A public electricity utility needs a driverless, wheeled inspection robot for its outdoor substations. Today a technician walks the rounds, reads dials and looks for hot joints, often at night or in rain. The robot must patrol the service roads, stop at the same places each time, aim a colour zoom camera and a thermal camera at each item, and send the pictures over the site's 5.8 GHz radio network. It recharges in a hut that has a 36 V battery supply.

People work in the same yards. The robot must notice them and low obstacles, stop on contact, and have an emergency stop to ISO 13850.

Purchase is by open tender, and a mid-priced machine is wanted. Most wearing and electrical parts should be obtainable from several suppliers, and the utility's electricians must be able to repair it with hand tools.

| Need | Target or limit |
|---|---|
| Yearly volume | 150 |
| Length × width | 1,050 × 700 mm at most |
| Height, at any camera aim | 1,200 mm at most |
| Mass | 110 kg at most |
| Speed on the level | 1 m/s |
| Slope, driven and held without power | 20° |
| Kerb, dry or wet | 40 mm |
| Ground clearance | 70 mm |
| Patrol on one charge | 5 h |
| Cameras | 1 kg together, lenses at least 800 mm up |
| Camera aim | all round; 25° below level to 80° above |
| Stopping from full speed | 0.3 m |
| Repeat of stopping place | 50 mm |
| Weather | IP54, −10 to +40 °C |
| Handling, parked on the level | 150 N by hand on body or camera, from ahead or behind; 150 N down on either end |
| Battery exchange | one person, 20 minutes, no lift over 25 kg |

**Design reasoning**

**Turning 90 kg on its own width**

I budget 90 kg, or 883 N. A 20° slope pulls with 883 × sin 20° = 302 N, which is 10.6 N m at each of four 280 mm wheels. Steering turns out to ask for more.

Steered wheels would scrub less. But a 280 × 90 tyre turned 35° sweeps 72 mm further to each side, so the 574 mm over the tyres would grow to 718 and break the width limit. Two driven wheels with castors would put small wheels against the kerb. I choose four fixed, driven wheels and steer by skidding, with a wheelbase of 380 mm, shorter than the 484 mm track. With friction of 0.7, turning on the spot takes 0.7 × 883 N × 0.19 m = 117 N m, or about 17 N m a wheel.

A 200 W, 3,000 rpm servo gives 0.64 N m. Through a 40:1 right-angle gearbox at 90 % it gives 23 N m and 75 rpm, which is 1.10 m/s. Its 0.75 N m spring brake holds 30 N m at the wheel, so the two lower wheels alone hold 2 × 30 / 0.14 = 429 N.

Skidding also loads the wheel sideways. With the robot on two wheels, 0.7 × 442 N at 140 mm radius is 43 N m, which would bend a 14 mm gearbox shaft to 160 N/mm², reversing with each revolution. So the gearbox only turns the wheel. A 42CrMo4 axle in two 6205 bearings, 30 mm apart in a turned 6061 housing, carries it. The outer bearing sees about 2.3 kN against a static rating of 7.8 kN.

The tub is 5052 sheet, laser-cut, bent and welded: 8 mm sides for the drives and a 4 mm floor. Its axle seats are machined after welding, so weld distortion doesn't reach the bearings. At 150 a year this needs no tooling.

The cameras sit far forward, so the battery goes low and to the rear. Head and pan unit, about 9 kg at 190 mm ahead of centre, are balanced by 18 kg of battery 90 mm behind it. I estimate the centre of mass at 325 mm high and midway between the axles, which gives a tipping angle of atan(190/325) = 30° fore and aft.

**A plastic skin that carries no camera**

The skin has wheel wells, a raised deck and an underside that returns inward to seal on the tub. An injection mould this large doesn't pay at 150 a year, and a thermoformed sheet can't make the return in one piece. I rotomould it in PA6 with a 5 mm wall and rout the openings.

PA6 moves with heat and moisture. The end fixings lie 352 mm ahead of and behind the middle, and 30 K alone moves them by about 0.8 mm; swelling from dry to ordinary air, about 0.7 %, adds 2.5 mm. The shell therefore floats 3 mm each way on six grommets, and must take up moisture before its holes are routed; the float needed in long rain is to be worked out before release. If the cameras stood on it, their aim would wander. Instead four posts rise from the tub to an 8 mm deck plate, and four 20 mm pillars pass through the shell in sliding grommets and carry the pan-tilt unit.

The radio goes in a slim tower behind the cameras, and the satellite receiver on top of it. Putting the cameras on top of the tower would clear their view, but the pan-tilt unit needs 397 mm above its foot with the hood swinging, and 928 + 397 = 1,325 mm is too tall. So the tower stands in the rear view, which remains a question for the utility. A bonded 8 mm PA6 plate under the roof spreads the tower's load towards the shell's walls.

**Aim that stays put without power**

The head weighs about 6 kg, with its centre about 102 mm from the tilt axis. Pointing straight up, that takes 6 N m. On a 20° slope the pan axis needs about 2.6 N m in the worst pose.

A planetary drive would need a brake on each axis. I use a worm instead: one start, module 1, 50 teeth, with a lead angle of 3.6° that locks itself. A NEMA 17 stepper drives it through a 2:1 belt, 100:1 in all. At 35 % efficiency tilt has 0.35 × 100 × 0.35 = 12 N m at 30°/s, and pan has 0.23 × 100 × 0.35 = 8 N m at 60°/s. Both axes share the same worm bracket, worm shaft, gears and motor. Worm and wheel are bought as a matched set rated 16 N m.

One crossed roller bearing, 30 × 55 × 10, carries pan; two 6804 bearings carry the tilt shaft. The housings are milled 6061, since they hold gear centres, and the shafts are turned 303. The head is a welded 5052 box with screwed window rings and a small wiper on the zoom camera's window.

An 18-way slip ring lets pan turn without end. The 5 mm head loom runs through the tilt shaft's 10 mm bore and an outside conduit. Clipped at mid-stroke, it twists only 60° each way over 410 mm.

**Power, people and service**

The pack is 36 V, 50 Ah lithium iron phosphate: 1,800 Wh. Using 80 % of it allows 288 W on average for five hours. Contacts under the tub and a capped socket both charge it.

Ultrasonic rangers watch ahead, one of them low in the front panel, and two infrared sensors look down for drops. Pressure-sensitive edges front and rear and the stop button act on a two-channel safety relay. It opens both contactors, removes drive torque and closes the brakes. Backwards only the rear edge protects, so the robot crawls at 0.15 m/s.

Assembly goes from the tub upward: wheel units, drivers, bumpers, battery tray, electronics and deck plate. The finished shell is lowered over the frame, then the pan-tilt unit bolts to the pillars from above. For service, two hatches leave 326 × 286 mm clear. The battery slides out at the front after 12 screws, two plugs and two knobs; the electronics tray comes out at the rear.

**Against the brief**

Size is met: 918 × 604 mm of 1,050 × 700, and 1,054 mm high of 1,200 when the hood swings past 45°. Mass is met on the budget of 90 kg, of 110, and is to be weighed. Speed is met at 1.10 m/s for 1. The slope is met by calculation, driven (10.6 of 23 N m a wheel) and held (302 of 429 N). Clearance is met at 81 mm for 70, under the tag reader. The lenses are met at 915 mm with the head level and about 830 mm at 30° down, for 800. Cameras of 1 kg, not the modelled 0.57 kg, add about 0.5 N m to tilt's 6, of the 12 it has.

The kerb is missed in the wet: I estimate 50 mm dry but only 30 mm wet, limited by the rear tyres' grip. Both are to be tested; in the wet it must take a run-up, at a speed still to be found.

Tilt is met, from 30° below to 90° above. Pan turns all round, but the view level and below is missed up to about 30° either side of straight back, where the tower blocks one camera or both. The robot has to turn there; will the utility accept that? The antenna's rod also crosses the view at the left rear, which needs the same turn and the same answer. The head passes the tower with only about 16 mm to spare once the plastic's float is counted, to be checked on the first build.

Handling is mixed. With the camera tilted up 45°, a push at the hood's top gives 150 × 1.054 = 158 N m against 883 × 0.19 = 168 N m of righting moment, less a few N m as the head leans over. That is too close: the wheelbase must grow, how far to be worked out against turning torque and the 132 mm of length left, since the bumpers move out with the wheels, and tipping is to be tested. A foot on the rear bumper's tip gives 150 N × 129 mm over a root 30 × 6 mm, or 108 N/mm², against a yield of about 193; the front one has a shorter arm and a wider root. But the same push on the hood puts 150 × 0.242 = 36 N m on a tilt gear rated 16 N m running, and one on the hood's rear corner, with the camera tilted up about 50° and turned sideways, puts 150 × 0.266 = 40 N m on the pan gear. Each axis needs a slipping clutch, set between the 6 N m that tilt takes and the gear's 16; how it fits between gear and shaft, with the encoder still true, is to be worked out. Without end stops, a head whose clutch slips would strike the bare housing 5° to 9° past its travel. Two rubber pads, 8 mm thick and glued under the head, therefore meet the housing about 2° past either end. Both gears and the tower's fixing are to be tested.

Noticing people and low obstacles is to be tested ahead and is missed behind and at the sides, where no sensor looks; rangers must be added there, and their places and leads worked out. Stopping on contact is provided by the front and rear edges at a 0.15 m/s crawl, within their 20 mm of rubber, but missed along the sides and at the camera head, which don't sense touch. Someone the rangers miss at full speed is pushed up to 0.23 m; that force is to be measured, and the speed cut if it can hurt. The head needs edges too, and so do the sides, within the 96 mm of width left; how those reach past the tyres is to be worked out. The gap at the tower can catch fingers, so pan and tilt back off by 5° when an encoder lags 2° behind its motor; how hard they pinch before that is to be tested.

Stopping is estimated at 0.23 m with 3.3 m/s² and 40 ms of delay, to be tested. So are the five hours, the 50 mm repeat from satellite receiver and road tags, the radio link, reading dials at night by the head's lamp, IP54, the temperature range, the emergency stop's conformity and the 20-minute battery exchange. The pack's 18 kg meets the lifting limit. It must not be charged below freezing, so its thermistor shuts both charging inputs while its cells are that cold; what braking returns to them on a frosty patrol is to be checked, and the hut has to stay above 0 °C. A shut socket can't feed the brake button either, so a robot that stops flat in the frost needs another pack before it can be pushed.

The robot carries no charger, and the hut's 36 V supply alone would fit only if it charged lithium iron phosphate, which ends above 40 V. So a kit for the hut comes with the robot: a charger fed from the 36 V, set to 8 A to suit the inputs' 10 A fuses, and sprung contact plates to meet the robot's rigid ones. It puts back a patrol's 40 Ah in about five hours. Bearings, seals, motors and screws are common sizes serviced with hand tools; the worm sets and the shell's mould tie the utility to particular sources. The processes suit 150 a year, but the price is not costed; whether it is mid-range must be worked out before the tender.

Not yet in the model that follows are the longer wheelbase, clutches, added rangers and edges, the wet run-up and the shell's float for long rain, which hold up its release, and the hut's kit, which doesn't.

design.py (build123d, millimetres) builds the pieces and their assembly, and ends with product, the parts list, where each made piece names the folder of its shop programs. Part 1 of 5:

FILE: design.py
"""Substation inspection robot: a skid-steered base under a moulded shell, with a pan-tilt camera head.

The robot faces -y and its left is +x. The origin lies on the ground midway between the wheels.
"""

import math
from functools import cache

from build123d import *


# ------------------------------------------------------------------ sizes

# Wheels
AXLE_Y, AXLE_Z = 190, 140
TYRE_D, TYRE_W, TYRE_X = 280, 90, 242
TREAD_BLOCKS, TREAD_DEPTH = 40, 4
RIM_D, RIM_W, BEAD_D = 160, 78, 146
SPOKES, SPOKE_W, SPOKE_SWEEP, SPOKE_ANGLE = 3, 15, 38, 63

# Shell; a corner is (y, z) or (y, z, radius)
WALL, POOL_R = 5, 3  # the melt rounds the inner corners
SKIRT_Z, TOP_Z, DECK_Z, LEDGE_Z, SHOULDER_Z = 184, 540, 647, 441, 525
CORE_X, SIDE_X, SIDE_LEAN = 200, 284, 2
NOSE_Y, NOSE_LEAN = -394, 9
EDGE_R, BLEND_R, LIP_R, DECK_R = 12, 24, 6, 8
WELL_X, WELL_R, DRAFT = 184, 146, 2  # the wells and the wings' notches open outward for the mould
SIDE_RECESS, SIDE_RECESS_DEPTH, SIDE_RECESS_SLOPE = [(-102, 304, 6), (148, 304, 6), (66, 380, 6), (-102, 320, 6)], 4, 45
BROW, BROW_ROOT = (-343, 487), (-256, 402)
WING = [(-378, 140), (362, 140), (362, 246, 55), (220, 340, 35), (290, LEDGE_Z, 25), (-80, LEDGE_Z, 60), (-205, SHOULDER_Z, 60),
        (-265, SHOULDER_Z, 70), (*BROW, 22), (*BROW_ROOT, 25), (-256, 328, 45), (-378, 252, 55)]
WING_DRAFTED = (2, 3, 9, 10)  # the sides of its two notches
TAIL = [(400, 120), (318, TOP_Z, EDGE_R + 1)]  # with a second hatch, for the electronics
DECK_FOOT, DECK_FOOT_Z = [(-122, -324), (122, -324), (100, 68), (-100, 68)], 524
DECK_TOP = [(-104, -311), (104, -311), (88, 64), (-88, 64)]
FLOOR_OPENING, RIM_LAND, RIM_SKIM = (320, 724, 10), (348, 770, 8), 1  # the underside is routed flat where the tub's gasket meets it
# Hatch frames, panels, tower cover and roof plate are of the shell's own plastic, and swell and shrink with it.
PANEL_Z, PANEL, PANEL_T, PANEL_PLAY = 365, (366, 326, 50), 6, 0.7
FRAME_T, FRAME_RIM, BOND_GAP = 12, 2.5, 0.2  # a hatch's seat is a frame bonded in flush, as a step there would lock the mould's halves
PANEL_LIP, SEAL_GAP, FOAM_T = 20, 2, 1.5  # the rivet nuts' heads stop panels and cover on their foam
GASKET_INSET, GASKET_W, GASKET_T = 16, 6, 6  # the foam runs inside the screws
GROOVE_W, GROOVE_DEPTH = 6.6, 1.7  # it is squeezed 38 % at the screws and 28 % or more between them
SEAL_T, SEAL_FITTED = 2, 1.6  # flat rubber seals
WIDE_GAP = 4  # under the skirt, where the shell is fixed; higher up it stands 4 or more off the frame, and slides on the pillars
RIM_GASKET_W, RIM_GASKET_T = 8, 8  # squeezed by 3
SEAL_SET, FOAM_SET = (SEAL_T - SEAL_FITTED) / 2, (FOAM_T - 1) / 2  # seals are drawn at their free thickness, in the middle of their gap
GASKET_SET = (GASKET_T - SEAL_GAP - GROOVE_DEPTH) / 2
DEVICE_Z, SOCKET_Z = TOP_Z + SEAL_FITTED, LEDGE_Z + SEAL_FITTED
PANEL_SCREWS = [(x, y) for y in (-156, 156) for x in (-130, 0, 130)] + [(x, y) for x in (-176, 176) for y in (-107, 0, 107)]
PANEL_DRAINS = (-120, -40, 40, 120)
RANGERS, RANGER_D, RANGER_THREAD = [(-116, 65), (116, 65)], 46, 36
GRIP_AT, GRIP, GRIP_DEPTH = (0, -82), (44, 20, 4), 12
GRIP_CUP_L, LOW_RANGER_L = 16, 28  # the slot's floor is the face of a third ranger, for low obstacles
DECK_SENSORS, DECK_SENSOR_D = [(-87, -19), (87, -19)], 14
PANE, PANE_T, PANE_X, PANE_ALONG = (33, 72, 4), 8, 243, 51
PANE_FLANGE, PANE_FLANGE_T, PANE_PLAY = (38, 79, 4), 3.5, 0.2  # it is bonded behind the whole wall with an elastic glue
BUTTON_AT, BEACON_AT, BUTTON_HOLE = (160, -298), (-160, -298), 22.3  # IEC 60947-5-1 mounting hole
MAIN_SWITCH_AT, RESET_AT, RELEASE_AT, CHARGE_AT = (0, 205), (-50, 205), (50, 205), (-100, 205)
DEVICE_L, RANGER_L, DECK_SENSOR_L, DROP_SENSOR = 42, 34, 18, (24, 48, 20)  # behind the wall
ANTENNA_AT, ANTENNA_D, ANTENNA_HOLE, HEIGHT = (250, 128), 20, 16.25, 1000

# Tower
TOWER, TOWER_R = (256, 78, 388), 8
TOWER_Y = 135  # clear of the head's sweep, and with room behind the deck to undo the cover's lowest screws
EAR_D, EAR_X, EAR_Z = 40, 158, 220
COVER, COVER_T, COVER_EDGE_R, COVER_Z, TOWER_OPENING = (240, 364, 6), PANEL_T, 3, 196, (200, 324, 10)
COVER_SKIM = 1  # the moulded face is routed flat
COVER_SCREWS = [(x, y) for x in (-113, 113) for y in (-141, -33, 80)] + [(k * x, y) for x, y in ((70, 174), (100, -174)) for k in (-1, 0, 1)]
TOWER_SCREWS, TOWER_WAY, TOWER_CABLE_D = [(x, y) for x in (-75, 75) for y in (-18, 14)], (0, -7), 34
TOWER_DRAINS, DRAIN_D = [(-105, 7), (105, 7)], 4
ROOF_PLATE, ROOF_PLATE_T = [(184, 72), (184, 232), (120, 232), (120, 290)], 8  # it carries the tower out to the shell's walls
TOWER_SLEEVE, TOWER_HOLE, NUT_ROOM_D = (6.4, 9, 2 * WALL + ROOF_PLATE_T), 11, 38  # the plastic floats 1 each way on the radio bracket's sleeves
RECEIVER = (66, 22)  # a satellite receiver on top
RADIO, RADIO_Z, RADIO_BRACKET = (130, 150, 32), 150, [(-27.5, 0), (28, 0), (28, 240)]

# Tub
TUB_X, TUB_Y, TUB_Z, RIM_Z = 170, 380, 95, SKIRT_Z - WIDE_GAP
SIDE_T, FLOOR_T, FLOOR_R = 8, 4, 6
INNER_X = TUB_X - SIDE_T
FLOOR = [(-TUB_Y, RIM_Z), (-TUB_Y, 118), (-310, TUB_Z), (310, TUB_Z), (TUB_Y, 118), (TUB_Y, RIM_Z)]
CROSS_Y, CROSS_Z, CROSS_FLANGE = 294, 222, 45
CROSS = [(0, TUB_Z + FLOOR_T), (0, CROSS_Z), (-CROSS_FLANGE, CROSS_Z)]
CROSS_WAYS, GROMMET_D, TRAY_NUTS = [(-100, 122), (100, 122)], 28, [(-100, -30), (100, -30)]
DRIVER, DRIVER_X, DRIVER_Z = (104, 62, 30), 72, 190
BRACKET_Y, BRACKET_W, BRACKET_T, SHELL_SCREW_X = 352, 34, 3, 200
MOUNT_HOLE, MOUNT_BORE, MOUNT_LIP, MOUNT_SLEEVE = 18, 14, 3, (8, 22, 1.5)  # the shell floats 3 each way on its grommets as it swells and shrinks
SHEET_R = 4  # inside the bends of 3 mm sheet
BRACKET_SCREWS = [(-7, 162), (7, 162)]
GLAND_AT, GLAND_THREAD, GLAND_PITCH = (338, 130), 12, 1.5
DRAINS, LIMBER_D, VENTS = [(0, -275), (0, 275)], 16, [(-76, 14), (76, 14)]  # water runs through the cross members to a valve at either end
EARTH_AT = (-148, 190)  # on a spot that the coat leaves bare
EYES, CONTACTS, CONTACT_SCREWS = [(-112, 14), (112, 14)], [(-40, 0), (40, 0)], [(-72, 0), (0, 0), (72, 0)]
CONTACT_BLOCK, CONTACT_D, CONTACT_L, SLEEVE_D = (164, 40, 8), 32, 28, 16
CONTACT_RELIEF, CONTACT_SINK = (4.5, -13, -10.5), (8, 5)  # the block's screws lie below its face, where no dock plate meets them
TAG_READER, TAG_STEM_L = (70, 12), 16

# Bumpers
BUMPER_Z, BUMPER_D, BUMPER_KNEE, CARRIER_T, CARRIER_R = 133, 28, 160, 6, 9
FRONT_BUMPER = (70, 292, 50, 160)  # reach beyond the tub, half width, sweep of the ends, half width of the flange
REAR_BUMPER = (60, 280, 88, 145)
STRIP, STRIP_Z, STRIP_RIBS, RIB_PITCH = (320, 36, 8), 163, 13, 18
BUMPER_BOLTS, STRIP_SCREWS = [(-132, 166), (132, 166)], [(-72, 156), (72, 156)]
STRIP_HOLE = {5: 7.2, 6: 8.2}  # for steel sleeves that take the screws' preload

# Wheel drive, measured outward from the tub's side
GEARBOX, GEARBOX_L, GEARBOX_PILOT, GEARBOX_PCD, GEARBOX_SHAFT = 60, 120, 50, 70, 14  # 60 mm servo gearbox flange
MOTOR_PLUGS, MOTOR_PLUG_Z = (105, 165), -140
FLANGE_D, FLANGE_FLATS, FLANGE_T, BARREL_D, BARREL_L = 106, 76, 8, 60, 62
HOUSING_PCD, HOUSING_ANGLE = 90, 22
WHEEL_BEARING = (25, 52, 15)  # 6205
BEARING_PRESS = 0.01  # one ring of each bearing is pressed (k5 or K7); the other slides up to a shoulder
BEARING_Z, SPACER_L = 6, 15
CLIP_Z = BEARING_Z + 2 * WHEEL_BEARING[2] + SPACER_L
HUB_BORE, HUB_SLEEVE, HUB_D, HUB_PILOT, HUB_PCD = 20, 35, 84, 40, 66
HUB_FLANGE_Z, HUB_FACE_Z, HUB_END_Z, AXLE_END_Z = 73, 83, 88, 112
HUB_KEY, HUB_KEY_Z = (6, 25), 68  # DIN 6885 A

# Frame and electronics
POST, SHIM_T, POST_Y, POST_FOOT_Z, POST_SCREWS_Z = (20, 25), 6, 255, 103, (121, 159)  # the shims set the frame in, so that the shell passes over it
POST_DOWEL, POST_DOWELS_Z = (5, 24), (110, 170)  # two dowels stand each post upright
POST_X = INNER_X - SHIM_T - POST[0] / 2
PLATE, PLATE_Z, PLATE_T, PLATE_WINDOW = (2 * POST_X + POST[0], 540, 6), 515, 8, (240, 330, 20)
PILLAR_D, PILLAR_SPIGOT, PILLAR_FLATS, DECK_HOLE, PLATE_WAY_D = 20, (12, 2.5), (17, 10), 30, 50
PILLAR_SEAT_DEPTH, PILLAR_SEAT_PLAY = 3, 1
# The pack is flat and lies far back: it brings the centre of mass low, and midway between the axles.
BATTERY, BATTERY_Y, BATTERY_PLUG, BATTERY_GRIP = (260, 420, 120), 90, (-85, -224, 85), (120, 34, 25)
BATTERY_TRAY, TRAY_T = (BATTERY[0] + 1, 290, 30), 3  # width inside, rear end, height
TRAY_MOUTH_Y, TRAY_FLARE, TRAY_FLARE_L = -250, 15, 40  # flared walls lead the pack in
TRAY_TONGUE = (110, -345, 355)  # half width and ends: it reaches forward to the hatch and back under the hook
BATTERY_Z = CROSS_Z + TRAY_T
STRAP_W, STRAP_T, STRAP_FOOT, STRAP_PAD = 110, 3, 34, (60, 40, 6)
STRAP_PAD_Y = BATTERY[1] / 2 - 30
STRAP_H, STRAP_SLEEVE = BATTERY[2] + 4, (5.3, 15, 3.5)
HOOK_W, HOOK_T, HOOK_R, HOOK_RAMP, HOOK_RAMP_L = 130, 2, 3, 15, 16  # the hook's ramp draws the strap's rear foot down, and squeezes the pads
HANDLE, HANDLE_Z = (88, 38, 10), 95  # centres, reach, bar
RAIL_Z, RAIL_LEGS, RAIL_SCREW_Z = 355, (34, 32), 371
PLUG_PANEL, PLUG_PANEL_Z, HARNESS_AT = (PLATE[0], 44, 4), 480, [(-40, 0), (40, 0)]  # behind each hatch, for the plugs of the shell's harness
HARNESS_THREAD, HARNESS_NOSE, HARNESS_BACK, HARNESS_OUTLET = (28, 14), (26, 15), 24, (0, -30, 29)
MOUNTS, MOUNT_D, MOUNT_H = [(x, y) for x in (-115, 115) for y in (-212, 212)], 15, 15
SHELF, SHELF_Z = (262, 478, 20), RAIL_Z + MOUNT_H
SHELF_TOP = SHELF_Z + TRAY_T
EAR, PLUG_INSET, PLUG_H = 6, 8, 7  # a bought unit's fixing screws beside its case, and the plugs on its lid
BEND_RADIUS, CONDUIT_D = 3.2, 10  # of cables, in diameters; the conduit under the head
LOOM_D = 5  # to the head: four wires of 0.25 mm2 and three twisted pairs of 0.08 mm2, fine-stranded in FEP, loose in a screening braid
CONTACTOR = (60, 45, 45)
UNITS = {"First contactor": (CONTACTOR, (-80, -65)), "Second contactor": (CONTACTOR, (4, -65)), "Inertial unit": ((40, 40, 20), (82, -65)),
         "Converter 24 V": ((84, 58, 28), (-62, 5)), "Converter 12 V": ((84, 58, 28), (-62, 80)), "Safety relay": ((84, 70, 23), (-62, 158)),
         "Ethernet switch": ((84, 55, 26), (62, 0)), "Computer": ((90, 140, 55), (60, 120)),
         "Precharge resistor": ((40, 26, 16), (-72, -218)), "Fuse block": ((120, 36, 25), (32, -218))}
UNIT_PLUGS = dict.fromkeys(UNITS, 3) | {"Precharge resistor": 2, "Fuse block": 5}
BOARD_T, BOARD_INSET, STANDOFF_L = 1.6, 5, 10
POWER_BOARD, POWER_BOARD_AT = (110, 90), (-60, -150)
POWER_PLUGS = {"battery": (-32, -32), "switch": (30, -32), "drives": (30, 32), "24 V": (4, 36), "12 V": (-14, 36), "dock": (-30, 36), "socket": (-45, 30),
               "signals": (10, -8), "earth": (-48, -21)}
MOTION_BOARD, MOTION_BOARD_AT = (110, 100), (60, -145)
MOTION_PLUGS = {**{name: (14 * k - 35, -44) for k, name in enumerate(("right drop", "right deck", "right ranger", "left ranger", "left deck", "left drop"))},
                **{name: (x, 42) for name, x in (("24 V", -38), ("12 V", -26), ("motors", -12.5))},
                **{name: (x, 44) for name, x in (("safety", 5), ("inertial", 22), ("computer", 35))},
                **{name: (-49, y) for name, y in (("beacon", -20), ("power", -9), ("pan-tilt", 10), ("release", 29))},
                **{name: (49, y) for name, y in (("low ranger", -33), ("tags", -20), ("receiver", -7), ("front drives", 9), ("rear drives", 27))}}

# Pan-tilt unit, measured from the pan axis
PAN_Y, TILT_Y, TILT_Z = -199, 26, 812
BODY, BODY_R, BODY_Z, SPLIT_Z, SHELF_STEP_Z = 120, 10, 683, 755, 777
CROWN_R, CHEEK_X, LOBE_END_Y, LOBE_Z, LOBE_R = 34, 46, -20, 792, 18
FOOT, FOOT_Z, FOOT_RIM_T, FOOT_BOSS = (160, 90, 14), DECK_Z + 10, 6, (80, 10)
FOOT_BOLTS = [(x, y) for x in (-70, 70) for y in (-30, 30)]  # beside the housing, where a straight driver reaches them
NECK_D, NECK_Z = 84, 668
ARM_X, ARM_T, ARM_W, SADDLE_T = 53, 10, 48, 8
ELBOW_D, ELBOW_L, ELBOW_PORT, ELBOW_DIP = 32, 38, 26, 18
# Its inside
BODY_FLOOR_Z, LOWER_ROOM, UPPER_ROOM = 689, (100, 114, 8), (80, 114, 5.2)
PULLEY_ROOM_Z, BELT_ROOM_Z, MOTOR_ROOM_Y = 758, 786, -31
BODY_SCREWS, BODY_DOWELS = [(x, y) for x in (-55, 55) for y in (-10, 51)], [(-55, 26), (55, 26)]
DOWEL_SLOT = (5, 4.02)  # of two dowels the first enters a slot that points at the second, so that their distance needn't match
PAN_BEARING, TILT_BEARING, WORM_BEARING = (30, 55, 10), (20, 32, 7), (8, 22, 7)  # crossed roller RE3010, 6804, angular contact 708 A
POST_FLANGE_D, POST_FLANGE_T, POST_PCD, POST_LAND, POST_BORE, POST_TAIL_Z = 54, 6, 44, 35, 13, 628
PAN_BEARING_Z, NECK_PCD, NECK_SPIGOT, NECK_BORE = 675, 70, 61, 47
NECK_GAP = 0.2  # filled with sealant; the neck's flange stands off the housing, so that its screws clamp the bearing's outer ring
PAN_WHEEL_Z, POST_TOP_Z, SLIP_RING_PCD = 691, 723, 18.5
CUP_D, CUP_PCD, CUP_X, CUP_SCREWS = 54, 61, 40.5, 4
TILT_WHEEL_X, TILT_BORE, TILT_WAY_X, TILT_FLOAT = 38, 10, -28, 0.2
TILT_NOTCH, TILT_NOTCH_PAST, TILT_NOTCH_ANGLE = (-34, -14), 1, 125  # the shaft is open here through its whole swing, so the loom is never bent by it
CLIP_AT, CLIP_REACH, CLIP_R = (TILT_WAY_X, -6), 8, LOOM_D / 2 + 1  # a clip on the housing holds the loom in front of the notch
MODULE, TEETH, WORM_PITCH_D, TOOTH_PLAY = 1, 50, 16, 0.07
WORM_SHIM = 1  # picked to preload the worm's two bearings against each other
WORM_L, WORM_HUB_D, WORM_PIN, WORM_PIN_X = 22, 13, (3, 12), 14.5
WORM_BORE, WORM_COLLAR, WORM_PRESS, SLIP = 9, (11.5, 3), 0.005, 0.01  # the worm slips on up to the collar, and is turned by hand until the pin's holes meet
WORM_CENTRES, WORM_LEAD, GEAR_D = (WORM_PITCH_D + MODULE * TEETH) / 2, math.pi * MODULE, 53
LEAD_ANGLE = math.degrees(math.atan(MODULE / WORM_PITCH_D))
GEAR_BORE, GEAR_HUB_D, GEAR_HUB_L, GEAR_W, WHEEL_SPACER_D = 25, 40, 9, 10, 36
GEAR_KEY, GEAR_KEY_H, GEAR_KEY_SEAT, GEAR_KEYWAY = (8, 18), 7, 4, 3.3  # DIN 6885 A, for a shaft of 25
ARM_KEY, ARM_KEY_SEAT, ARM_KEYWAY = (6, 10), 3.5, 2.8  # DIN 6885 AB, for a shaft of 20
ARM_SLIT, ARM_CLAMP_AT, ARM_NOTCH_R = 2, (-15, -14), 2.5  # each arm is slit and clamped on the shaft, so that its key has no play to pound out
RING_L, LOCKNUT_L = 5, 7
JAW_IN, JAW_OUT, JAW_HALF, JAW_TOP, BASE_Z, BASE_T, BASE_Y = 18, 26, 14, 14, -16, 6, -21
WHEEL_ROOM_D, JAW_LIP_D = GEAR_D + 2, 16
BASE_SCREWS, BASE_DOWELS = [(-11, -17), (11, -17)], [(-19, -17), (19, -17)]  # both dowels fix the centres, and the second takes the worm's thrust
READER_X, READER_W = -(JAW_IN + JAW_OUT) / 2, 26
READER_SCREWS = [(READER_X, -9.5), (READER_X, 9.5)]
PLATE_SCREWS = [(y, z) for y in (-10, 10) for z in (-11, 11)]
STEPPER, STEPPER_L, STEPPER_HOLES, STEPPER_PILOT = 42.3, 40, 31, 22  # NEMA 17
MOTOR_PLATE_T, BELT_CENTRES, BELT_TAKE_UP, BELT_X, WORM_END = 3, 40.5, 1, 30, 45
BELT_PITCH, MOTOR_TEETH, WORM_TEETH, PULLEY_HUB_D = 2, 20, 40, 16  # GT2
PAN_BOARD, PAN_BOARD_Y, PAN_BOARD_Z = (96, 62), 23, 734
PAN_PLUGS = {"slip ring": (22, -25), "head": (-26, -24), "pan motor": (-26, -14), "pan encoder": (-42, 0), "tilt motor": (-20, 26), "tilt encoder": (8, 6)}
SLIP_RING_L, ROTOR_L, ROTOR_HOLE = 24, 15, 8  # a grommet in the board turns the slip ring's rotor

# Head, measured from the middle of its lower front edge
HEAD_Y, HEAD_Z = -314, 857
HEAD_W, HEAD_L, HEAD_H, HEAD_T, HEAD_R, END_T = 222, 284, 114, 3, 4, 8
LENS_X, LENS_Z, BEZEL_D, GLASS_D, BEZEL_PROUD = 41, 58, 66, 40, 1.5
BEZEL_THREAD, GLASS_T = 48, 3
FACE_LINE_Z = 98
HOOD_W, HOOD_Y, HOOD_Z, HOOD_DROP, HOOD_T, HOOD_R, HOOD_CORNER_R = 230, (-30, 270), 126, 21, 2, 6, 12
POD_X, POD_Y, POD_D, POD_L, CAP_L = 148, 17, 66, 112, 12
LAMP_OPENING, MICROPHONE_D = 51, 20
WIPER_Z, WIPER_L, BLADE_L = 17, 68, 46
WIPER_ARM, WIPER_LIP_Z = (4, 0.8), 0.9  # the arm is a leaf spring that presses the blade on the glass with 0.7 N; the lip is drawn where the free arm would hold it
HEAD_GLAND_AT, ANCHOR_AT = (92, 239), (167, 50)  # the loom comes in through the floor, and a clip on the left wall holds it
# Its inside
POD_THREAD, POD_FLAT, POD_SEAT, POD_BORE, LAMP_BOARD_D = 60, 31, 30, 44, 54
POD_SCREWS, POD_WAY, POD_SADDLE = (48, 92), 70, (64, 22, 6)
LID_SCREWS = [(x, y) for x in (-96, -32, 32, 96) for y in (END_T / 2, HEAD_L - END_T / 2)]
HOOD_SCREWS = [(x, y) for x in (-80, 80) for y in (40, 240)]
HEAD_BOLTS, HEAD_DOWELS = [(x, y) for x in (-34, 34) for y in (-14, 14)], [(-16, 0), (16, 0)]
HEAD_SEAT_Y = PAN_Y + TILT_Y - HEAD_Y
SLED, SLED_W = [(22, 30), (108, 30), (108, HEAD_T), (HEAD_SEAT_Y + 28, HEAD_T)], 140
CAMERA_SCREWS = [(x, y) for x in (-14, 14) for y in (52, 88)]
WIPER_BRACKET, WIPER_BRACKET_W, WIPER_BRACKET_T = [(28, 28), (28, HEAD_T), (60, HEAD_T)], 46, 2
WIPER_FEET, WIPER_MOTOR_SCREWS = [(-17, 50), (17, 50)], [(-7.5, WIPER_Z), (7.5, WIPER_Z)]
HEAD_BOARD, HEAD_BOARD_AT = (70, 60), (35, 225)
HEAD_PLUGS = {"supply": (12, 25), "server": (-13, 25), "microphone": (-30, 0), "heater": (-18, -25), "wiper": (0, -25), "lamp": (18, -25)}
ZOOM_CAMERA, THERMAL_CAMERA = (50, 24, 114, 44), (45, 44, 96, 42)  # width, front, back, lens
MICROPHONE_L, WIPER_MOTOR_L = 26, 56
VIDEO_SERVER, VIDEO_SERVER_AT = (66, 80, 22), (-58, 222)
TILT_STOP, TILT_STOPS = (60, 20, 8), [(0, 72), (0, 236)]  # pads under the floor, which meet the housing 2 degrees past either end of tilt

# Standard parts: coarse pitch, clearance hole, and each head as (across, high, key)
PITCH = {2: 0.4, 2.5: 0.45, 3: 0.5, 4: 0.7, 5: 0.8, 6: 1, 8: 1.25}
CLEAR = {2: 2.4, 2.5: 2.9, 3: 3.4, 4: 4.5, 5: 5.5, 6: 6.6, 8: 9}
HEADS = {"ISO4762": {2: (3.8, 2, 1.5), 2.5: (4.5, 2.5, 2), 3: (5.5, 3, 2.5), 4: (7, 4, 3), 5: (8.5, 5, 4), 6: (10, 6, 5), 8: (13, 8, 6)},
         "ISO7380": {3: (5.7, 1.65, 2), 4: (7.6, 2.2, 2.5), 5: (9.5, 2.75, 3), 6: (10.5, 3.3, 4), 8: (14, 4.4, 5)},
         "ISO10642": {3: (6.72, 1.86, 2), 4: (8.96, 2.48, 2.5), 5: (11.2, 3.1, 3)}, "ISO4026": {3: (3, 0, 1.5), 4: (4, 0, 2)}}
CLINCH = {4: (5.4, 7.9, 2), 5: (6.4, 8.7, 2), 6: (8.7, 11, 4)}  # shank, body, height
STANDOFF_D, GLAND_L, FITTING_L, FITTING_THREAD_L = {3: 4.2, 4: 7.1}, 22, 16, 6
RIVET_NUT = {4: (6, 9, 1, 10), 6: (9, 13, 1.5, 14)}  # shank, head, head's height, length as set; the bulge isn't drawn

# ------------------------------------------------------------------ sketches and features

DOWN, UP = (Align.CENTER, Align.CENTER, Align.MAX), (Align.CENTER, Align.CENTER, Align.MIN)
OVER = Rot(180, 0, 0)


def sin(angle):
    return math.sin(math.radians(angle))


def cos(angle):
    return math.cos(math.radians(angle))


def circle_of(pcd, count, start=45):
    return [(pcd / 2 * cos(start + k * 360 / count), pcd / 2 * sin(start + k * 360 / count)) for k in range(count)]


def level(z, way=1):
    """A level plane that looks up (1) or down (-1); x stays x."""
    return Plane((0, 0, z), x_dir=(1, 0, 0), z_dir=(0, 0, way))


def outline(corners, plane=Plane.XY, inset=0):
    """A polygon; a corner's third number is its radius."""
    with BuildSketch(plane) as sketch:
        Polygon(*[corner[:2] for corner in corners], align=None)
        for x, y, *radius in corners:
            if radius:
                fillet(sketch.vertices().sort_by_distance((x, y, 0))[0], radius[0])
        if inset:
            offset(amount=-inset, kind=Kind.INTERSECTION)
    return sketch.sketch


def rounded(size, plane=Plane.XY, at=(0, 0), inset=0):
    """A rectangle (width, height, corner radius)."""
    with BuildSketch(plane) as sketch:
        with Locations(at):
            RectangleRounded(size[0] - 2 * inset, size[1] - 2 * inset, max(size[2] - inset, 2))
    return sketch.sketch


def turned(*corners, mode=Mode.ADD, plane=Plane.XZ, axis=Axis.Z):
    """Revolves a half section. A corner is (diameter, place along the axis) or (diameter, place, chamfer)."""
    points = [Vector(d / 2, z) for d, z, *_ in corners]
    broken = []
    for k, (point, corner) in enumerate(zip(points, corners)):
        neighbours = (points[k - 1], points[(k + 1) % len(points)])
        broken += [point + (other - point).normalized() * corner[2] for other in neighbours] if corner[2:] else [point]
    revolve(outline([(p.X, p.Y) for p in broken], plane), axis, mode=mode)


def folded(path, thickness, radius, plane=Plane.YZ):
    """The section of a bent sheet. The path is one face, and the metal lies to its left."""
    points = [Vector(*p) for p in path]
    ways = [(b - a).normalized() for a, b in zip(points, points[1:])]
    lefts = [Vector(-way.Y, way.X) for way in ways]
    near, far = [], []
    for k, point in enumerate(points):
        before, after = max(k - 1, 0), min(k, len(ways) - 1)
        across = point + (lefts[before] + lefts[after]) * (thickness / (1 + lefts[before].dot(lefts[after])))
        turn = ways[before].cross(ways[after]).Z
        radii = [(), ()] if before == after else [(radius + thickness,), (radius,)][::1 if turn > 0 else -1]
        near.append((point.X, point.Y, *radii[0]))
        far.append((across.X, across.Y, *radii[1]))
    return outline(near + far[::-1], plane)


def holes(plane, points, d, depth):
    with Locations(plane), Locations(*points):
        Cylinder(d / 2, depth, align=DOWN, mode=Mode.SUBTRACT)


def blind_threads(plane, points, d, depth):
    """Tapped holes, drilled two pitches deeper than their thread."""
    holes(plane, points, d, depth)
    holes(plane, points, d - PITCH[d], depth + 2 * PITCH[d])


def dowel_holes(plane, points, d, depth):
    """Blind reamed holes, drilled a little deeper."""
    holes(plane, points, d, depth + 0.5)
    holes(plane, points, d - 0.2, depth + 1.5)


def dowel_slot(plane, at, depth):
    """It lies along the plane's x."""
    with BuildSketch(plane) as slot:
        with Locations(at):
            SlotOverall(*DOWEL_SLOT)
    extrude(slot.sketch, amount=-depth, mode=Mode.SUBTRACT)


def block(size, at=(0, 0, 0), mode=Mode.ADD):
    """A box that stands on the point."""
    with Locations(at):
        Box(*size, align=UP, mode=mode)


def key_seat(key, shaft_d, z, depth):
    """A round-ended seat for a parallel key, on the +x side of a shaft along z."""
    with BuildSketch(Plane((shaft_d / 2 - depth, 0, z), x_dir=(0, 0, 1), z_dir=(1, 0, 0))) as seat:
        SlotOverall(key[1], key[0])
    extrude(seat.sketch, amount=depth + 1, mode=Mode.SUBTRACT)


def keyway(width, reach, z, length):
    """A keyway on the +x side of a bore along z."""
    block((reach, width, length), (reach / 2, 0, z), Mode.SUBTRACT)


def hexagon(flats, z, height, mode=Mode.ADD):
    with BuildSketch(level(z)) as sketch:
        RegularPolygon(flats / 2, 6, major_radius=False)
    extrude(sketch.sketch, amount=height, mode=mode)


def ears(size, at=(0, 0)):
    """Where a bought unit's two fixing screws sit."""
    return [(at[0] + side * (size[0] / 2 + EAR), at[1]) for side in (-1, 1)]


def board_holes(size, at=(0, 0)):
    return [(at[0] + i * (size[0] / 2 - BOARD_INSET), at[1] + j * (size[1] / 2 - BOARD_INSET)) for i in (-1, 1) for j in (-1, 1)]


# ------------------------------------------------------------------ standard and bought parts


@cache
def make_screw(standard, d, length):
    across, high, key = HEADS[standard][d]
    tip = [(0, -length), (d, -length, 0.1 * d)]
    with BuildPart() as screw:
        if standard == "ISO4762":
            turned(*tip, (d, 0), (across, 0), (across, high, 0.1 * d), (0, high))
        elif standard == "ISO7380":
            turned(*tip, (d, 0), (across, 0), (across, 0.2 * high), (0.8 * across, 0.65 * high), (0.5 * across, high), (0, high))
        elif standard == "ISO10642":
            turned(*tip, (d, -high), (across, 0), (0, 0))
        else:
            turned(*tip, (d, 0), (0, 0))
        hexagon(key, high * (standard != "ISO10642"), -0.45 * d, Mode.SUBTRACT)
    return screw.part


@cache
def make_nut(d, flats, height, collar=0):
    with BuildPart() as nut:
        hexagon(flats, 0, height)
        turned((0, 0), (1.16 * flats, 0, 0.07 * flats), (1.16 * flats, height, 0.07 * flats), (0, height), mode=Mode.INTERSECT)
        if collar:
            turned((0, height), (0.94 * flats, height), (0.94 * flats, height + collar, 0.07 * flats), (0, height + collar))
        holes(level(height + collar), [(0, 0)], d, height + collar)
    return nut.part


@cache
def make_ring(bore, outside, length, edge=0):
    """A washer, spacer or bush that stands on z = 0."""
    broken = (edge,) if edge else ()
    with BuildPart() as ring:
        turned((bore, 0, *broken), (outside, 0, *broken), (outside, length, *broken), (bore, length, *broken))
    return ring.part


def ball_track(bearing, play=0, mode=Mode.ADD):
    # A bearing's balls or rollers are drawn as one ring on its outer race
    bore, outside, width = bearing
    with Locations((0, 0, width / 2)):
        Torus((bore + outside) / 4, 0.11 * (outside - bore) + play, mode=mode)


@cache
def make_inner_ring(bearing):
    bore, outside, width = bearing
    with BuildPart() as ring:
        add(make_ring(bore, bore + 0.32 * (outside - bore), width, 0.3))
        ball_track(bearing, 0.02, Mode.SUBTRACT)
    return ring.part


@cache
def make_outer_ring(bearing):
    bore, outside, width = bearing
    with BuildPart() as ring:
        add(make_ring(bore + 0.32 * (outside - bore) + 0.5, outside, width, 0.3))
        ball_track(bearing)
    return ring.part


@cache
def make_lip_seal(shaft, outside, width):
    with BuildPart() as seal:
        turned((outside, 0, 0.3), (outside, width, 0.3), (shaft + 1, width), (shaft - 0.3, 0.3 * width), (shaft + 2, 0.3 * width),
               (shaft + 3, 0.7 * width), (outside - 2.5, 0.7 * width), (outside - 2.5, 0))
    return seal.part


@cache
def make_circlip(groove, inside, thickness):
    with BuildPart() as clip:
        turned((inside, 0), (groove, 0), (groove, thickness), (inside, thickness))
        block((groove / 2, 0.2 * groove, thickness), (groove / 2, 0, 0), Mode.SUBTRACT)
    return clip.part


@cache
def make_o_ring(bore, cord):
    with BuildPart() as ring:
        Torus((bore + cord) / 2, cord / 2)
    return ring.part


@cache
def make_key(key, height=None, square_end=False):
    """Lies along z, its underside at x = 0."""
    with BuildPart() as part:
        with BuildSketch(Plane((0, 0, 0), x_dir=(0, 0, 1), z_dir=(1, 0, 0))):
            SlotOverall(key[1], key[0])
            if square_end:
                Rectangle(key[1] / 2, key[0], align=(Align.MIN, Align.CENTER))
        extrude(amount=height or key[0])
    return part.part


@cache
def make_spring_pin(d, length):
    """ISO 8752, as fitted."""
    with BuildPart() as pin:
        turned((0.6 * d, 0), (d, 0, 0.3), (d, length, 0.3), (0.6 * d, length))
        block((0.2, d, length), (0, d / 2, 0), Mode.SUBTRACT)
    return pin.part


@cache
def make_dowel(d, length):
    with BuildPart() as dowel:
        turned((0, 0), (d, 0, 0.4), (d, length, 0.4), (0, length))
    return dowel.part


@cache
def make_clinch_nut(d):
    shank, body, height = CLINCH[d]
    with BuildPart() as nut:
        turned((d, -0.9), (shank, -0.9), (shank, 0), (body, 0), (body, height), (d, height))
    return nut.part


@cache
def make_rivet_nut(d, spacer=0):
    """One with a spacer head has a closed end."""
    shank, head, high, length = RIVET_NUT[d]
    end = [(0, -length), (0, -length - 1), (shank, -length - 1, 0.4)] if spacer else [(shank, -length, 0.4)]
    with BuildPart() as nut:
        turned((d, -length), *end, (shank, 0), (head, 0), (head, spacer or high), (d, spacer or high))
    return nut.part


@cache
def make_grommet(hole, sheet, bore, lip=2):
    """The sheet lies from z = 0 up."""
    rim = hole + lip + 1
    with BuildPart() as grommet:
        turned((bore, -lip, 0.3), (rim, -lip, lip / 2), (rim, 0), (hole, 0), (hole, sheet), (rim, sheet), (rim, sheet + lip, lip / 2), (bore, sheet + lip, 0.3))
    return grommet.part


@cache
def make_sliding_grommet():
    """A diaphragm carries its collar, which grips a rod and slides on it. The wall lies from z = 0 down."""
    rim, rod = DECK_HOLE + 3, PILLAR_D - 0.5
    with BuildPart() as grommet:
        turned((rod, 4, 0.5), (rod + 3, 4), (rod + 3, 2), (rim, 2, 1), (rim, 0), (DECK_HOLE, 0), (DECK_HOLE, -WALL), (rim, -WALL), (rim, -WALL - 2, 1),
               (DECK_HOLE - 2, -WALL - 2), (DECK_HOLE - 2, 1), (rod, 1))
    return grommet.part


@cache
def make_mount_sleeve():
    tube, flange, thickness = MOUNT_SLEEVE
    length = BRACKET_T + 2 * MOUNT_LIP
    with BuildPart() as sleeve:
        turned((6.2, -length), (tube, -length, 0.3), (tube, 0), (flange, 0), (flange, thickness), (6.2, thickness))
    return sleeve.part


@cache
def make_thumb_screw(d, length):
    """DIN 464; its knurl isn't drawn."""
    with BuildPart() as screw:
        turned((0, -length), (d, -length, 0.1 * d), (d, 0), (2 * d, 0), (2 * d, 1.5 * d), (4 * d, 1.5 * d, 0.4), (4 * d, 2.3 * d, 0.4), (0, 2.3 * d))
    return screw.part


@cache
def make_star_knob():
    with BuildPart() as knob:
        turned((0, -10), (5, -10, 0.5), (5, 0), (10, 0), (10, 9), (25, 11), (25, 17, 2), (0, 17))
        holes(level(17), circle_of(30, 6), 10, 9)
    return knob.part


@cache
def make_stud(d, length):
    with BuildPart() as stud:
        turned((0, 0), (d, 0), (d, length, 0.12 * d), (0, length))
    return stud.part


@cache
def make_cable_bush(d, length):
    with BuildPart() as bush:
        turned((d - 2, -length), (d, -length, 0.4), (d, 0), (d + 3, 0), (d + 3, 1.5, 0.5), (d - 2, 1.5, 0.5))
    return bush.part


@cache
def make_gland():
    with BuildPart() as gland:
        turned((0, -8), (12, -8), (12, 5.5), (16.7, 5.5), (16.7, 16), (12, GLAND_L), (0, GLAND_L))
        hexagon(15, 0, 3.5)
        holes(level(GLAND_L), [(0, 0)], 4.4, 6)
        holes(level(GLAND_L - 6), [(0, 0)], 7, GLAND_L + 2)
    return gland.part


@cache
def make_conduit_fitting():
    """It grips and seals the conduit, and leaves the loom free."""
    with BuildPart() as fitting:
        turned((0, -FITTING_THREAD_L), (GLAND_THREAD, -FITTING_THREAD_L, 0.6), (GLAND_THREAD, 0), (17, 0), (17, FITTING_L, 1.5), (0, FITTING_L))
        hexagon(18, 3.5, 5)
        turned((0, -FITTING_THREAD_L), (10, -FITTING_THREAD_L), (8.5, 1 - FITTING_THREAD_L), (8.5, 4), (CONDUIT_D + 0.2, 4), (CONDUIT_D + 0.2, FITTING_L), (0, FITTING_L),
               mode=Mode.SUBTRACT)
    return fitting.part


@cache
def make_drain_valve():
    """Its thread ends flush with the floor. Its rubber flap isn't drawn."""
    with BuildPart() as valve:
        turned((0, -FLOOR_T), (GLAND_THREAD, -FLOOR_T, 0.5), (GLAND_THREAD, 0), (0, 0))
        hexagon(15, 0, 6)
        holes(level(-FLOOR_T, -1), [(0, 0)], 7, FLOOR_T + 3)
        holes(level(6), [(0, 0)], 10, 2)
    return valve.part


@cache
def make_vent():
    with BuildPart() as vent:
        turned((0, -8), (GLAND_THREAD, -8, 0.6), (GLAND_THREAD, 0), (13, 0), (13, 7, 2), (0, 7))
        hexagon(15, 0, 3)
        holes(level(-8, -1), [(0, 0)], 6, 10)
    return vent.part


@cache
def make_harness_socket():
    """A round panel socket that stands on z = 0, its fixing thread toward -z."""
    (d, length), (nose, reach) = HARNESS_THREAD, HARNESS_NOSE
    with BuildPart() as socket:
        turned((0, -HARNESS_BACK), (d - 4, -HARNESS_BACK, 1), (d - 4, -length), (d, -length, 0.8), (d, 0), (d + 6, 0), (d + 6, 3, 0.5), (nose, 3), (nose, reach, 0.8), (0, reach))
    return socket.part


@cache
def make_harness_plug():
    """Angled, its outlet toward -y. Its coupling ring is drawn with it."""
    nose, reach = HARNESS_NOSE
    with BuildPart() as plug:
        turned((nose, 4), (nose + 8, 4, 1), (nose + 8, reach + 3, 1), (nose, reach + 3), (nose, 41, 1.5), (0, 41), (0, reach + 0.5), (nose, reach + 0.5))
        with Locations(Plane(HARNESS_OUTLET, z_dir=(0, 1, 0))):
            Cylinder(10, -HARNESS_OUTLET[1], align=UP)
    return plug.part


@cache
def make_unit(size, fins=0, plugs=3):
    """A cased unit with two fixing ears and a row of keyed plugs on its lid."""
    length, width, height = size
    with BuildPart() as unit:
        extrude(rounded((length, width, 3)), amount=height)
        extrude(rounded((length + 2 * EAR + 10, min(width - 8, 24), 3)), amount=2)
        holes(level(2), ears(size), CLEAR[4], 2)
        for k in range(fins):
            block((3, width - 30, 8), ((k - (fins - 1) / 2) * 7, 15, height - 8), Mode.SUBTRACT)
        for k in range(plugs):
            block((length / (plugs + 2), 9, PLUG_H), ((k + 1) * length / (plugs + 1) - length / 2, PLUG_INSET - width / 2, height))
    return unit.part


@cache
def make_board(size, shaft_at=None):
    with BuildPart() as board:
        extrude(rounded((*size, 4)), amount=BOARD_T)
        holes(level(BOARD_T), board_holes(size), 3.2, BOARD_T)
        if shaft_at:
            holes(level(BOARD_T), [shaft_at], ROTOR_HOLE, BOARD_T)
    return board.part


# ------------------------------------------------------------------ shell and tower


def nose_y(z):
    return NOSE_Y + (z - SKIRT_Z) * sin(NOSE_LEAN) / cos(NOSE_LEAN)


BROW_WAY = (Vector(0, *BROW) - Vector(0, *BROW_ROOT)).normalized()
PANEL_PLANE = Plane((0, nose_y(PANEL_Z), PANEL_Z), x_dir=(1, 0, 0), z_dir=(0, -cos(NOSE_LEAN), sin(NOSE_LEAN)))
TAIL_WAY = (Vector(0, *TAIL[1][:2]) - Vector(0, *TAIL[0])).normalized()
TAIL_PLANE = Plane(Vector(0, *TAIL[0]) + TAIL_WAY * ((PANEL_Z - TAIL[0][1]) / TAIL_WAY.Z), x_dir=(-1, 0, 0), z_dir=TAIL_WAY.cross(Vector(1, 0, 0)))
HATCHES = [PANEL_PLANE, TAIL_PLANE]
PANEL_SEATS = [hatch.offset(-PANEL_T - SEAL_GAP) for hatch in HATCHES]
FRAME_EDGE = PANEL_PLAY + FRAME_RIM
SIDE_PLANE = Plane((SIDE_X, 0, SKIRT_Z), x_dir=(0, 1, 0), z_dir=(cos(SIDE_LEAN), 0, sin(SIDE_LEAN)))
PANE_PLANE = Plane(Vector(0, *BROW_ROOT) + BROW_WAY * PANE_ALONG, x_dir=(1, 0, 0), z_dir=Vector(1, 0, 0).cross(BROW_WAY))
DECK_FACE = Plane((0, DECK_TOP[0][1], DECK_Z), x_dir=(1, 0, 0), z_dir=(0, DECK_FOOT_Z - DECK_Z, DECK_TOP[0][1] - DECK_FOOT[0][1]))
PANES, FRONT_DEVICES, REAR_DEVICES = [(-PANE_X, 0), (PANE_X, 0)], [BUTTON_AT, BEACON_AT], [MAIN_SWITCH_AT, RESET_AT, RELEASE_AT, CHARGE_AT]
DEVICES = FRONT_DEVICES + REAR_DEVICES
PILLARS = [(x, PAN_Y + y) for x, y in FOOT_BOLTS]
DECK_HOLES = PILLARS + [(0, PAN_Y)]
SHELL_SCREWS = [(i * SHELL_SCREW_X, j * BRACKET_Y) for i in (-1, 1) for j in (-1, 0, 1)]
TOWER_FACE = Plane((0, COVER_SKIM - TOWER[1] / 2, COVER_Z), x_dir=(1, 0, 0), z_dir=(0, -1, 0))
TOWER_BACK = Plane((0, TOWER[1] / 2, 0), x_dir=(-1, 0, 0), z_dir=(0, 1, 0))
ROOF_SCREWS, ROOF_WAY = [(x, TOWER_Y + y) for x, y in TOWER_SCREWS], (TOWER_WAY[0], TOWER_Y + TOWER_WAY[1])
ROOF_PLATE_Z = TOP_Z - WALL - ROOF_PLATE_T


def wing_outline(x, inset):
    """The wing's side view at a place across; the sides of its notches draw back from the core outward."""
    back = (x - CORE_X) * sin(DRAFT) / cos(DRAFT)
    points = [Vector(*corner[:2]) for corner in WING]
    lefts = [Vector(-(b - a).Y, (b - a).X).normalized() for a, b in zip(points, points[1:] + points[:1])]
    corners = []
    for k, point in enumerate(points):
        (a, b), (u, v) = (lefts[k - 1], lefts[k]), (inset + back * (side % len(WING) in WING_DRAFTED) for side in (k - 1, k))
        turn = a.cross(b).Z
        point += Vector(u * b.Y - v * a.Y, v * a.X - u * b.X) / turn
        corners.append((point.X, point.Y, *[radius - math.copysign(1, turn) * inset for radius in WING[k][2:]]))
    return outline(corners, Plane.YZ.offset(x))


@cache
def shell_form(inset=0):
    """The shell as one solid; with inset, the room inside it, or if that is negative the outside of its mould."""
    with BuildPart() as core:
        extrude(outline([(nose_y(120), 120), *TAIL, (nose_y(TOP_Z), TOP_Z, EDGE_R + 1)], Plane.YZ, inset), amount=CORE_X - inset, dir=(1, 0, 0))
        fillet(core.faces().sort_by(Axis.X)[-1].edges().sort_by(Axis.Z)[1:], EDGE_R - inset)
    with BuildPart() as wing:
        loft([wing_outline(x, inset) for x in (CORE_X / 2, SIDE_X + 20)], ruled=True)
        split(bisect_by=SIDE_PLANE.offset(-inset), keep=Keep.BOTTOM)
        fillet(wing.faces().sort_by(Axis.X)[-1].edges().sort_by(Axis.Z)[1:], EDGE_R - inset)
    with BuildPart() as wells:
        with Locations(Plane.YZ.offset(WELL_X - inset)), Locations((-AXLE_Y, AXLE_Z), (AXLE_Y, AXLE_Z)):
            depth = SIDE_X - WELL_X + 20
            Cone(WELL_R + inset, WELL_R + inset + depth * sin(DRAFT) / cos(DRAFT), depth, align=UP)
        fillet(wells.edges().filter_by(GeomType.CIRCLE).group_by(Axis.X)[0], max(LIP_R + inset, 1))
    with BuildPart() as recess:
        wider = max(inset, 0) * sin(SIDE_RECESS_SLOPE / 2) / cos(SIDE_RECESS_SLOPE / 2)
        floor = outline([(y, z - SKIRT_Z, r) for y, z, r in SIDE_RECESS], SIDE_PLANE.offset(-SIDE_RECESS_DEPTH - inset), -wider)
        extrude(floor, amount=2 * SIDE_RECESS_DEPTH, taper=SIDE_RECESS_SLOPE - 90)
        fillet(recess.faces().sort_by(Axis.X)[0].edges(), 2 + max(inset, 0))
    with BuildPart() as deck:
        loft([outline(DECK_FOOT, level(DECK_FOOT_Z), inset), outline(DECK_TOP, level(DECK_Z - inset), inset)])
        fillet([edge for edge in deck.edges() if edge.center().Z > TOP_Z], DECK_R - inset)
    with BuildPart() as form:
        add([core.part, wing.part])
        split(bisect_by=level(SKIRT_Z - BLEND_R))
        seam = new_edges(core.part, wing.part, combined=form.part)
        fillet([edge for edge in seam if edge.center().Z > SKIRT_Z - BLEND_R + 1 and edge.center().X > 1], BLEND_R + inset)
        split(bisect_by=level(SKIRT_Z + inset))
        uncut = form.part
        add(wells.part, mode=Mode.SUBTRACT)
        arches = [edge for edge in new_edges(uncut, wells.part, combined=form.part) if edge.center().X > PANE_X and edge.center().Z > SKIRT_Z + inset + 1]
        fillet([edge for edge in form.faces().sort_by(Axis.Z)[0].edges() + arches if edge.center().X > 1], POOL_R if inset else LIP_R)
        add(recess.part, mode=Mode.SUBTRACT)
        mirror(about=Plane.YZ)
        lower = form.part
        add(deck.part)
        fillet(new_edges(lower, deck.part, combined=form.part), max(3 + inset, 1))
    return form.part

@cache
def make_shell():
    with BuildPart() as shell:
        add(shell_form())
        add(shell_form(WALL), mode=Mode.SUBTRACT)
        through = WALL + 1.5
        # underside
        extrude(rounded(FLOOR_OPENING, level(SKIRT_Z)), amount=through, mode=Mode.SUBTRACT)
        extrude(rounded(RIM_LAND, level(SKIRT_Z)), amount=RIM_SKIM, mode=Mode.SUBTRACT)
        holes(level(SKIRT_Z, -1), SHELL_SCREWS, RIVET_NUT[6][0], through)
        # hatches
        for hatch in HATCHES:
            extrude(rounded(PANEL, hatch.offset(1), inset=-FRAME_EDGE - BOND_GAP), amount=-through - 1, mode=Mode.SUBTRACT)
        # shoulder windows and deck sensors
        for at in PANES:
            extrude(rounded(PANE, PANE_PLANE.offset(1), at, -PANE_PLAY), amount=-through - 1, mode=Mode.SUBTRACT)
        holes(DECK_FACE.offset(1), DECK_SENSORS, DECK_SENSOR_D, through + 1)
        # top
        holes(level(DECK_Z), DECK_HOLES, DECK_HOLE, through)
        holes(level(TOP_Z), DEVICES, BUTTON_HOLE, through)
        holes(level(TOP_Z), ROOF_SCREWS, TOWER_HOLE, through)
        holes(level(TOP_Z), [ROOF_WAY], TOWER_CABLE_D, through)
        holes(level(LEDGE_Z), [ANTENNA_AT], ANTENNA_HOLE, through)
    return shell.part


@cache
def tower_form(inset=0):
    with BuildPart() as slab:
        block([side - 2 * inset for side in TOWER], (0, 0, inset))
        fillet(slab.edges(), max(TOWER_R - inset, POOL_R + 1))
    with BuildPart() as ear:
        with Locations(Plane.YZ), Locations((0, EAR_Z)):
            Cylinder(EAR_D / 2 - inset, 2 * (EAR_X - inset))
        fillet(ear.edges().filter_by(GeomType.CIRCLE), 15 - inset)
    with BuildPart() as form:
        add([slab.part, ear.part])
        fillet(new_edges(slab.part, ear.part, combined=form.part), max(9 + inset, 1))
    return form.part


@cache
def make_tower():
    with BuildPart() as tower:
        add(tower_form())
        add(tower_form(WALL), mode=Mode.SUBTRACT)
        split(bisect_by=TOWER_FACE, keep=Keep.BOTTOM)
        extrude(rounded(TOWER_OPENING, TOWER_FACE), amount=-WALL - 1, mode=Mode.SUBTRACT)
        holes(TOWER_FACE, COVER_SCREWS, RIVET_NUT[4][0], WALL + 1)
        holes(level(WALL + 1), TOWER_SCREWS, TOWER_HOLE, WALL + 1)
        holes(level(WALL + 1), [TOWER_WAY], TOWER_CABLE_D, WALL + 1)
        holes(level(TOWER[2]), [(0, 0)], BUTTON_HOLE, WALL + 1)
        holes(TOWER_BACK, TOWER_DRAINS, DRAIN_D, 2 * WALL)
    return tower.part


@cache
def make_roof_plate():
    with BuildPart() as plate:
        extrude(outline([(x, y, 6) for x, y in ROOF_PLATE] + [(-x, y, 6) for x, y in ROOF_PLATE[::-1]]), amount=ROOF_PLATE_T, dir=(0, 0, 1))
        holes(level(ROOF_PLATE_T), ROOF_SCREWS, TOWER_HOLE, ROOF_PLATE_T)
        holes(level(ROOF_PLATE_T), [ROOF_WAY], TOWER_CABLE_D + 4, ROOF_PLATE_T)
        holes(level(ROOF_PLATE_T), REAR_DEVICES, NUT_ROOM_D, ROOF_PLATE_T)
        extrude(rounded((164, 12, 5), at=(ROOF_PLATE[0][0], ANTENNA_AT[1])), amount=ROOF_PLATE_T, mode=Mode.SUBTRACT)  # for the antenna's lead
    return plate.part


@cache
def make_hatch_frame():
    """Its rim ends at z = 0, flush with the shell."""
    with BuildPart() as frame:
        extrude(rounded(PANEL, inset=-FRAME_EDGE), amount=-FRAME_T)
        extrude(rounded(PANEL, inset=-PANEL_PLAY), amount=-PANEL_T - SEAL_GAP, mode=Mode.SUBTRACT)
        extrude(rounded(PANEL, inset=PANEL_LIP), amount=-FRAME_T, mode=Mode.SUBTRACT)
        holes(Plane.XY, PANEL_SCREWS, RIVET_NUT[4][0], FRAME_T)
    return frame.part


def gasket_track(size, width):
    """A band round a panel or cover of this size."""
    middle = (size[0] - 2 * GASKET_INSET, size[1] - 2 * GASKET_INSET, max(size[2] - GASKET_INSET, 12))
    with BuildSketch() as track:
        add(rounded(middle, inset=-width / 2))
        add(rounded(middle, inset=width / 2), mode=Mode.SUBTRACT)
    return track.sketch


@cache
def make_rear_panel():
    with BuildPart() as panel:
        extrude(rounded(PANEL), amount=PANEL_T)
        extrude(gasket_track(PANEL, GROOVE_W), amount=GROOVE_DEPTH, mode=Mode.SUBTRACT)
        holes(level(PANEL_T), PANEL_SCREWS, CLEAR[4], PANEL_T)
        # drain notches in the lower edge and its corners
        corner_x, corner_y = PANEL[0] / 2 - PANEL[2] * (1 - cos(45)), PANEL[1] / 2 - PANEL[2] * (1 - sin(45))
        with BuildSketch():
            with Locations(*[(x, -PANEL[1] / 2) for x in PANEL_DRAINS], *[Location((i * corner_x, -corner_y), i * 45) for i in (-1, 1)]):
                SlotOverall(9, 4)
        extrude(amount=PANEL_T, mode=Mode.SUBTRACT)
    return panel.part


@cache
def make_front_panel():
    with BuildPart() as panel:
        add(make_rear_panel())
        holes(level(PANEL_T), RANGERS, RANGER_THREAD + 0.4, PANEL_T)
        extrude(rounded(GRIP, at=GRIP_AT), amount=PANEL_T, mode=Mode.SUBTRACT)
    return panel.part


def gasket(outside, inside, points, d, gap):
    thickness = FOAM_T * gap
    with BuildPart() as sheet:
        extrude(outside, amount=thickness)
        extrude(inside, amount=thickness, mode=Mode.SUBTRACT)
        holes(level(thickness), points, d, thickness)
    return sheet.part


@cache
def make_panel_gasket():
    with BuildPart() as foam:
        extrude(gasket_track(PANEL, GASKET_W), amount=GASKET_T)
    return foam.part


@cache
def make_cover_gasket():
    with BuildPart() as foam:
        extrude(gasket_track(COVER, GASKET_W), amount=GASKET_T)
    return foam.part


@cache
def make_rim_gasket():
    """It lies on the middle of the tub's four walls."""
    middle = (2 * TUB_X - SIDE_T, 2 * TUB_Y - FLOOR_T, 2)
    with BuildPart() as foam:
        extrude(rounded(middle, inset=-RIM_GASKET_W / 2), amount=RIM_GASKET_T)
        extrude(rounded(middle, inset=RIM_GASKET_W / 2), amount=RIM_GASKET_T, mode=Mode.SUBTRACT)
    return foam.part


@cache
def make_grip_cup():
    with BuildPart() as cup:
        extrude(rounded(GRIP, inset=-8), amount=-2)
        extrude(rounded(GRIP, inset=-2), amount=-GRIP_CUP_L)
        extrude(rounded(GRIP), amount=-GRIP_CUP_L, mode=Mode.SUBTRACT)
    return cup.part


@cache
def make_low_ranger():
    """Its face lies at z = 0, and its case stops on the end of the grip cup."""
    nose = PANEL_T + GRIP_CUP_L - GRIP_DEPTH
    with BuildPart() as ranger:
        extrude(rounded(GRIP, inset=0.2), amount=-nose)
        extrude(rounded(GRIP, level(-nose), inset=-3), amount=nose - LOW_RANGER_L)
    return ranger.part


@cache
def make_tower_cover():
    with BuildPart() as cover:
        extrude(rounded(COVER), amount=COVER_T)
        fillet(cover.faces().sort_by(Axis.Z)[-1].edges(), COVER_EDGE_R)
        extrude(gasket_track(COVER, GROOVE_W), amount=GROOVE_DEPTH, mode=Mode.SUBTRACT)
        holes(level(COVER_T), COVER_SCREWS, CLEAR[4], COVER_T)
    return cover.part


@cache
def make_shoulder_window():
    with BuildPart() as pane:
        extrude(rounded(PANE_FLANGE), amount=PANE_FLANGE_T)
        extrude(rounded(PANE), amount=PANE_T)
    return pane.part


RADIO_FACE = Plane((0, RADIO_BRACKET[1][0] - TRAY_T, RADIO_Z), x_dir=(1, 0, 0), z_dir=(0, -1, 0))


@cache
def make_radio_bracket():
    with BuildPart() as bracket:
        extrude(folded(RADIO_BRACKET, TRAY_T, SHEET_R), amount=90, both=True)
        holes(level(TRAY_T), TOWER_SCREWS, CLINCH[6][0], TRAY_T)
        holes(level(TRAY_T), [TOWER_WAY], GROMMET_D, TRAY_T)
        holes(RADIO_FACE, ears(RADIO), CLINCH[4][0], TRAY_T)
    return bracket.part


@cache
def make_drop_sensor():
    with BuildPart() as sensor:
        extrude(rounded((*DROP_SENSOR[:2], 3)), amount=-DROP_SENSOR[2])
        holes(Plane.XY, [(0, -11), (0, 11)], 14, 2)
    return sensor.part


@cache
def make_ranger():
    with BuildPart() as ranger:
        turned((0, -RANGER_L), (RANGER_THREAD, -RANGER_L, 1), (RANGER_THREAD, 0), (RANGER_D, 0), (RANGER_D, 1.5, 0.8), (0, 1.5))
    return ranger.part


@cache
def make_deck_sensor():
    body = DECK_SENSOR_D - 0.1
    with BuildPart() as sensor:
        turned((0, -DECK_SENSOR_L), (body, -DECK_SENSOR_L, 0.5), (body, 0), (18, 0), (18, 2, 1), (11, 2), (10, 0.8), (0, 0.8))
    return sensor.part


def panel_device(*head):
    """A 22 mm device with its contact block below the panel."""
    with BuildPart() as device:
        turned((0, -DEVICE_L), (20, -DEVICE_L), (20, -18), (22, -18), (22, 0), *head)
    return device.part


@cache
def make_stop_button():
    return panel_device((29, 0), (29, 3), (20, 3), (20, 6), (40, 6, 1.5), (40, 16, 3), (14, 18), (0, 18))


@cache
def make_main_switch():
    return panel_device((30, 0), (30, 5, 1), (18, 5), (18, 16, 2), (0, 16))


@cache
def make_push_button():
    return panel_device((29, 0), (29, 9, 1), (22, 9), (22, 7), (0, 7))


@cache
def make_charge_socket():
    """Drawn with its cap on."""
    return panel_device((30, 0), (30, 3), (26, 3), (26, 15, 2), (0, 15))


@cache
def make_receiver():
    with BuildPart() as receiver:
        add(panel_device((RECEIVER[0], 0), (RECEIVER[0], 6), (0, 6)))
        revolve(outline([(0, 6), (RECEIVER[0] / 2, 6), (RECEIVER[0] / 2, RECEIVER[1], 14), (0, RECEIVER[1])], Plane.XZ), Axis.Z)
    return receiver.part


@cache
def make_tag_reader():
    with BuildPart() as reader:
        turned((0, -TAG_STEM_L), (22, -TAG_STEM_L, 0.8), (22, 0), (TAG_READER[0], 0), (*TAG_READER, 6), (0, TAG_READER[1]))
    return reader.part


@cache
def make_beacon():
    with BuildPart() as beacon:
        add(panel_device((48, 0), (48, 8), (0, 8)))
        revolve(outline([(0, 8), (24, 8), (24, 29, 20), (0, 29)], Plane.XZ), Axis.Z)
    return beacon.part


@cache
def make_antenna_socket():
    with BuildPart() as socket:
        turned((0, -20), (16, -20, 0.5), (16, 0), (25, 0), (25, 4, 0.5), (21, 4), (21, 10), (16, 10), (16, 20, 0.5), (0, 20))
    return socket.part


@cache
def make_antenna():
    length = HEIGHT - SOCKET_Z - 10
    with BuildPart() as antenna:
        turned((16, 0), (ANTENNA_D, 0), (ANTENNA_D, 10), (ANTENNA_D + 3, 10, 1), (ANTENNA_D + 3, 92, 1), (ANTENNA_D, 92), (ANTENNA_D, length - 22),
               (ANTENNA_D + 3, length - 22), (ANTENNA_D + 3, length, 2), (0, length), (0, 11), (16, 11))
    return antenna.part


# ------------------------------------------------------------------ tub and bumpers

GEARBOX_SCREWS = circle_of(GEARBOX_PCD, 4)
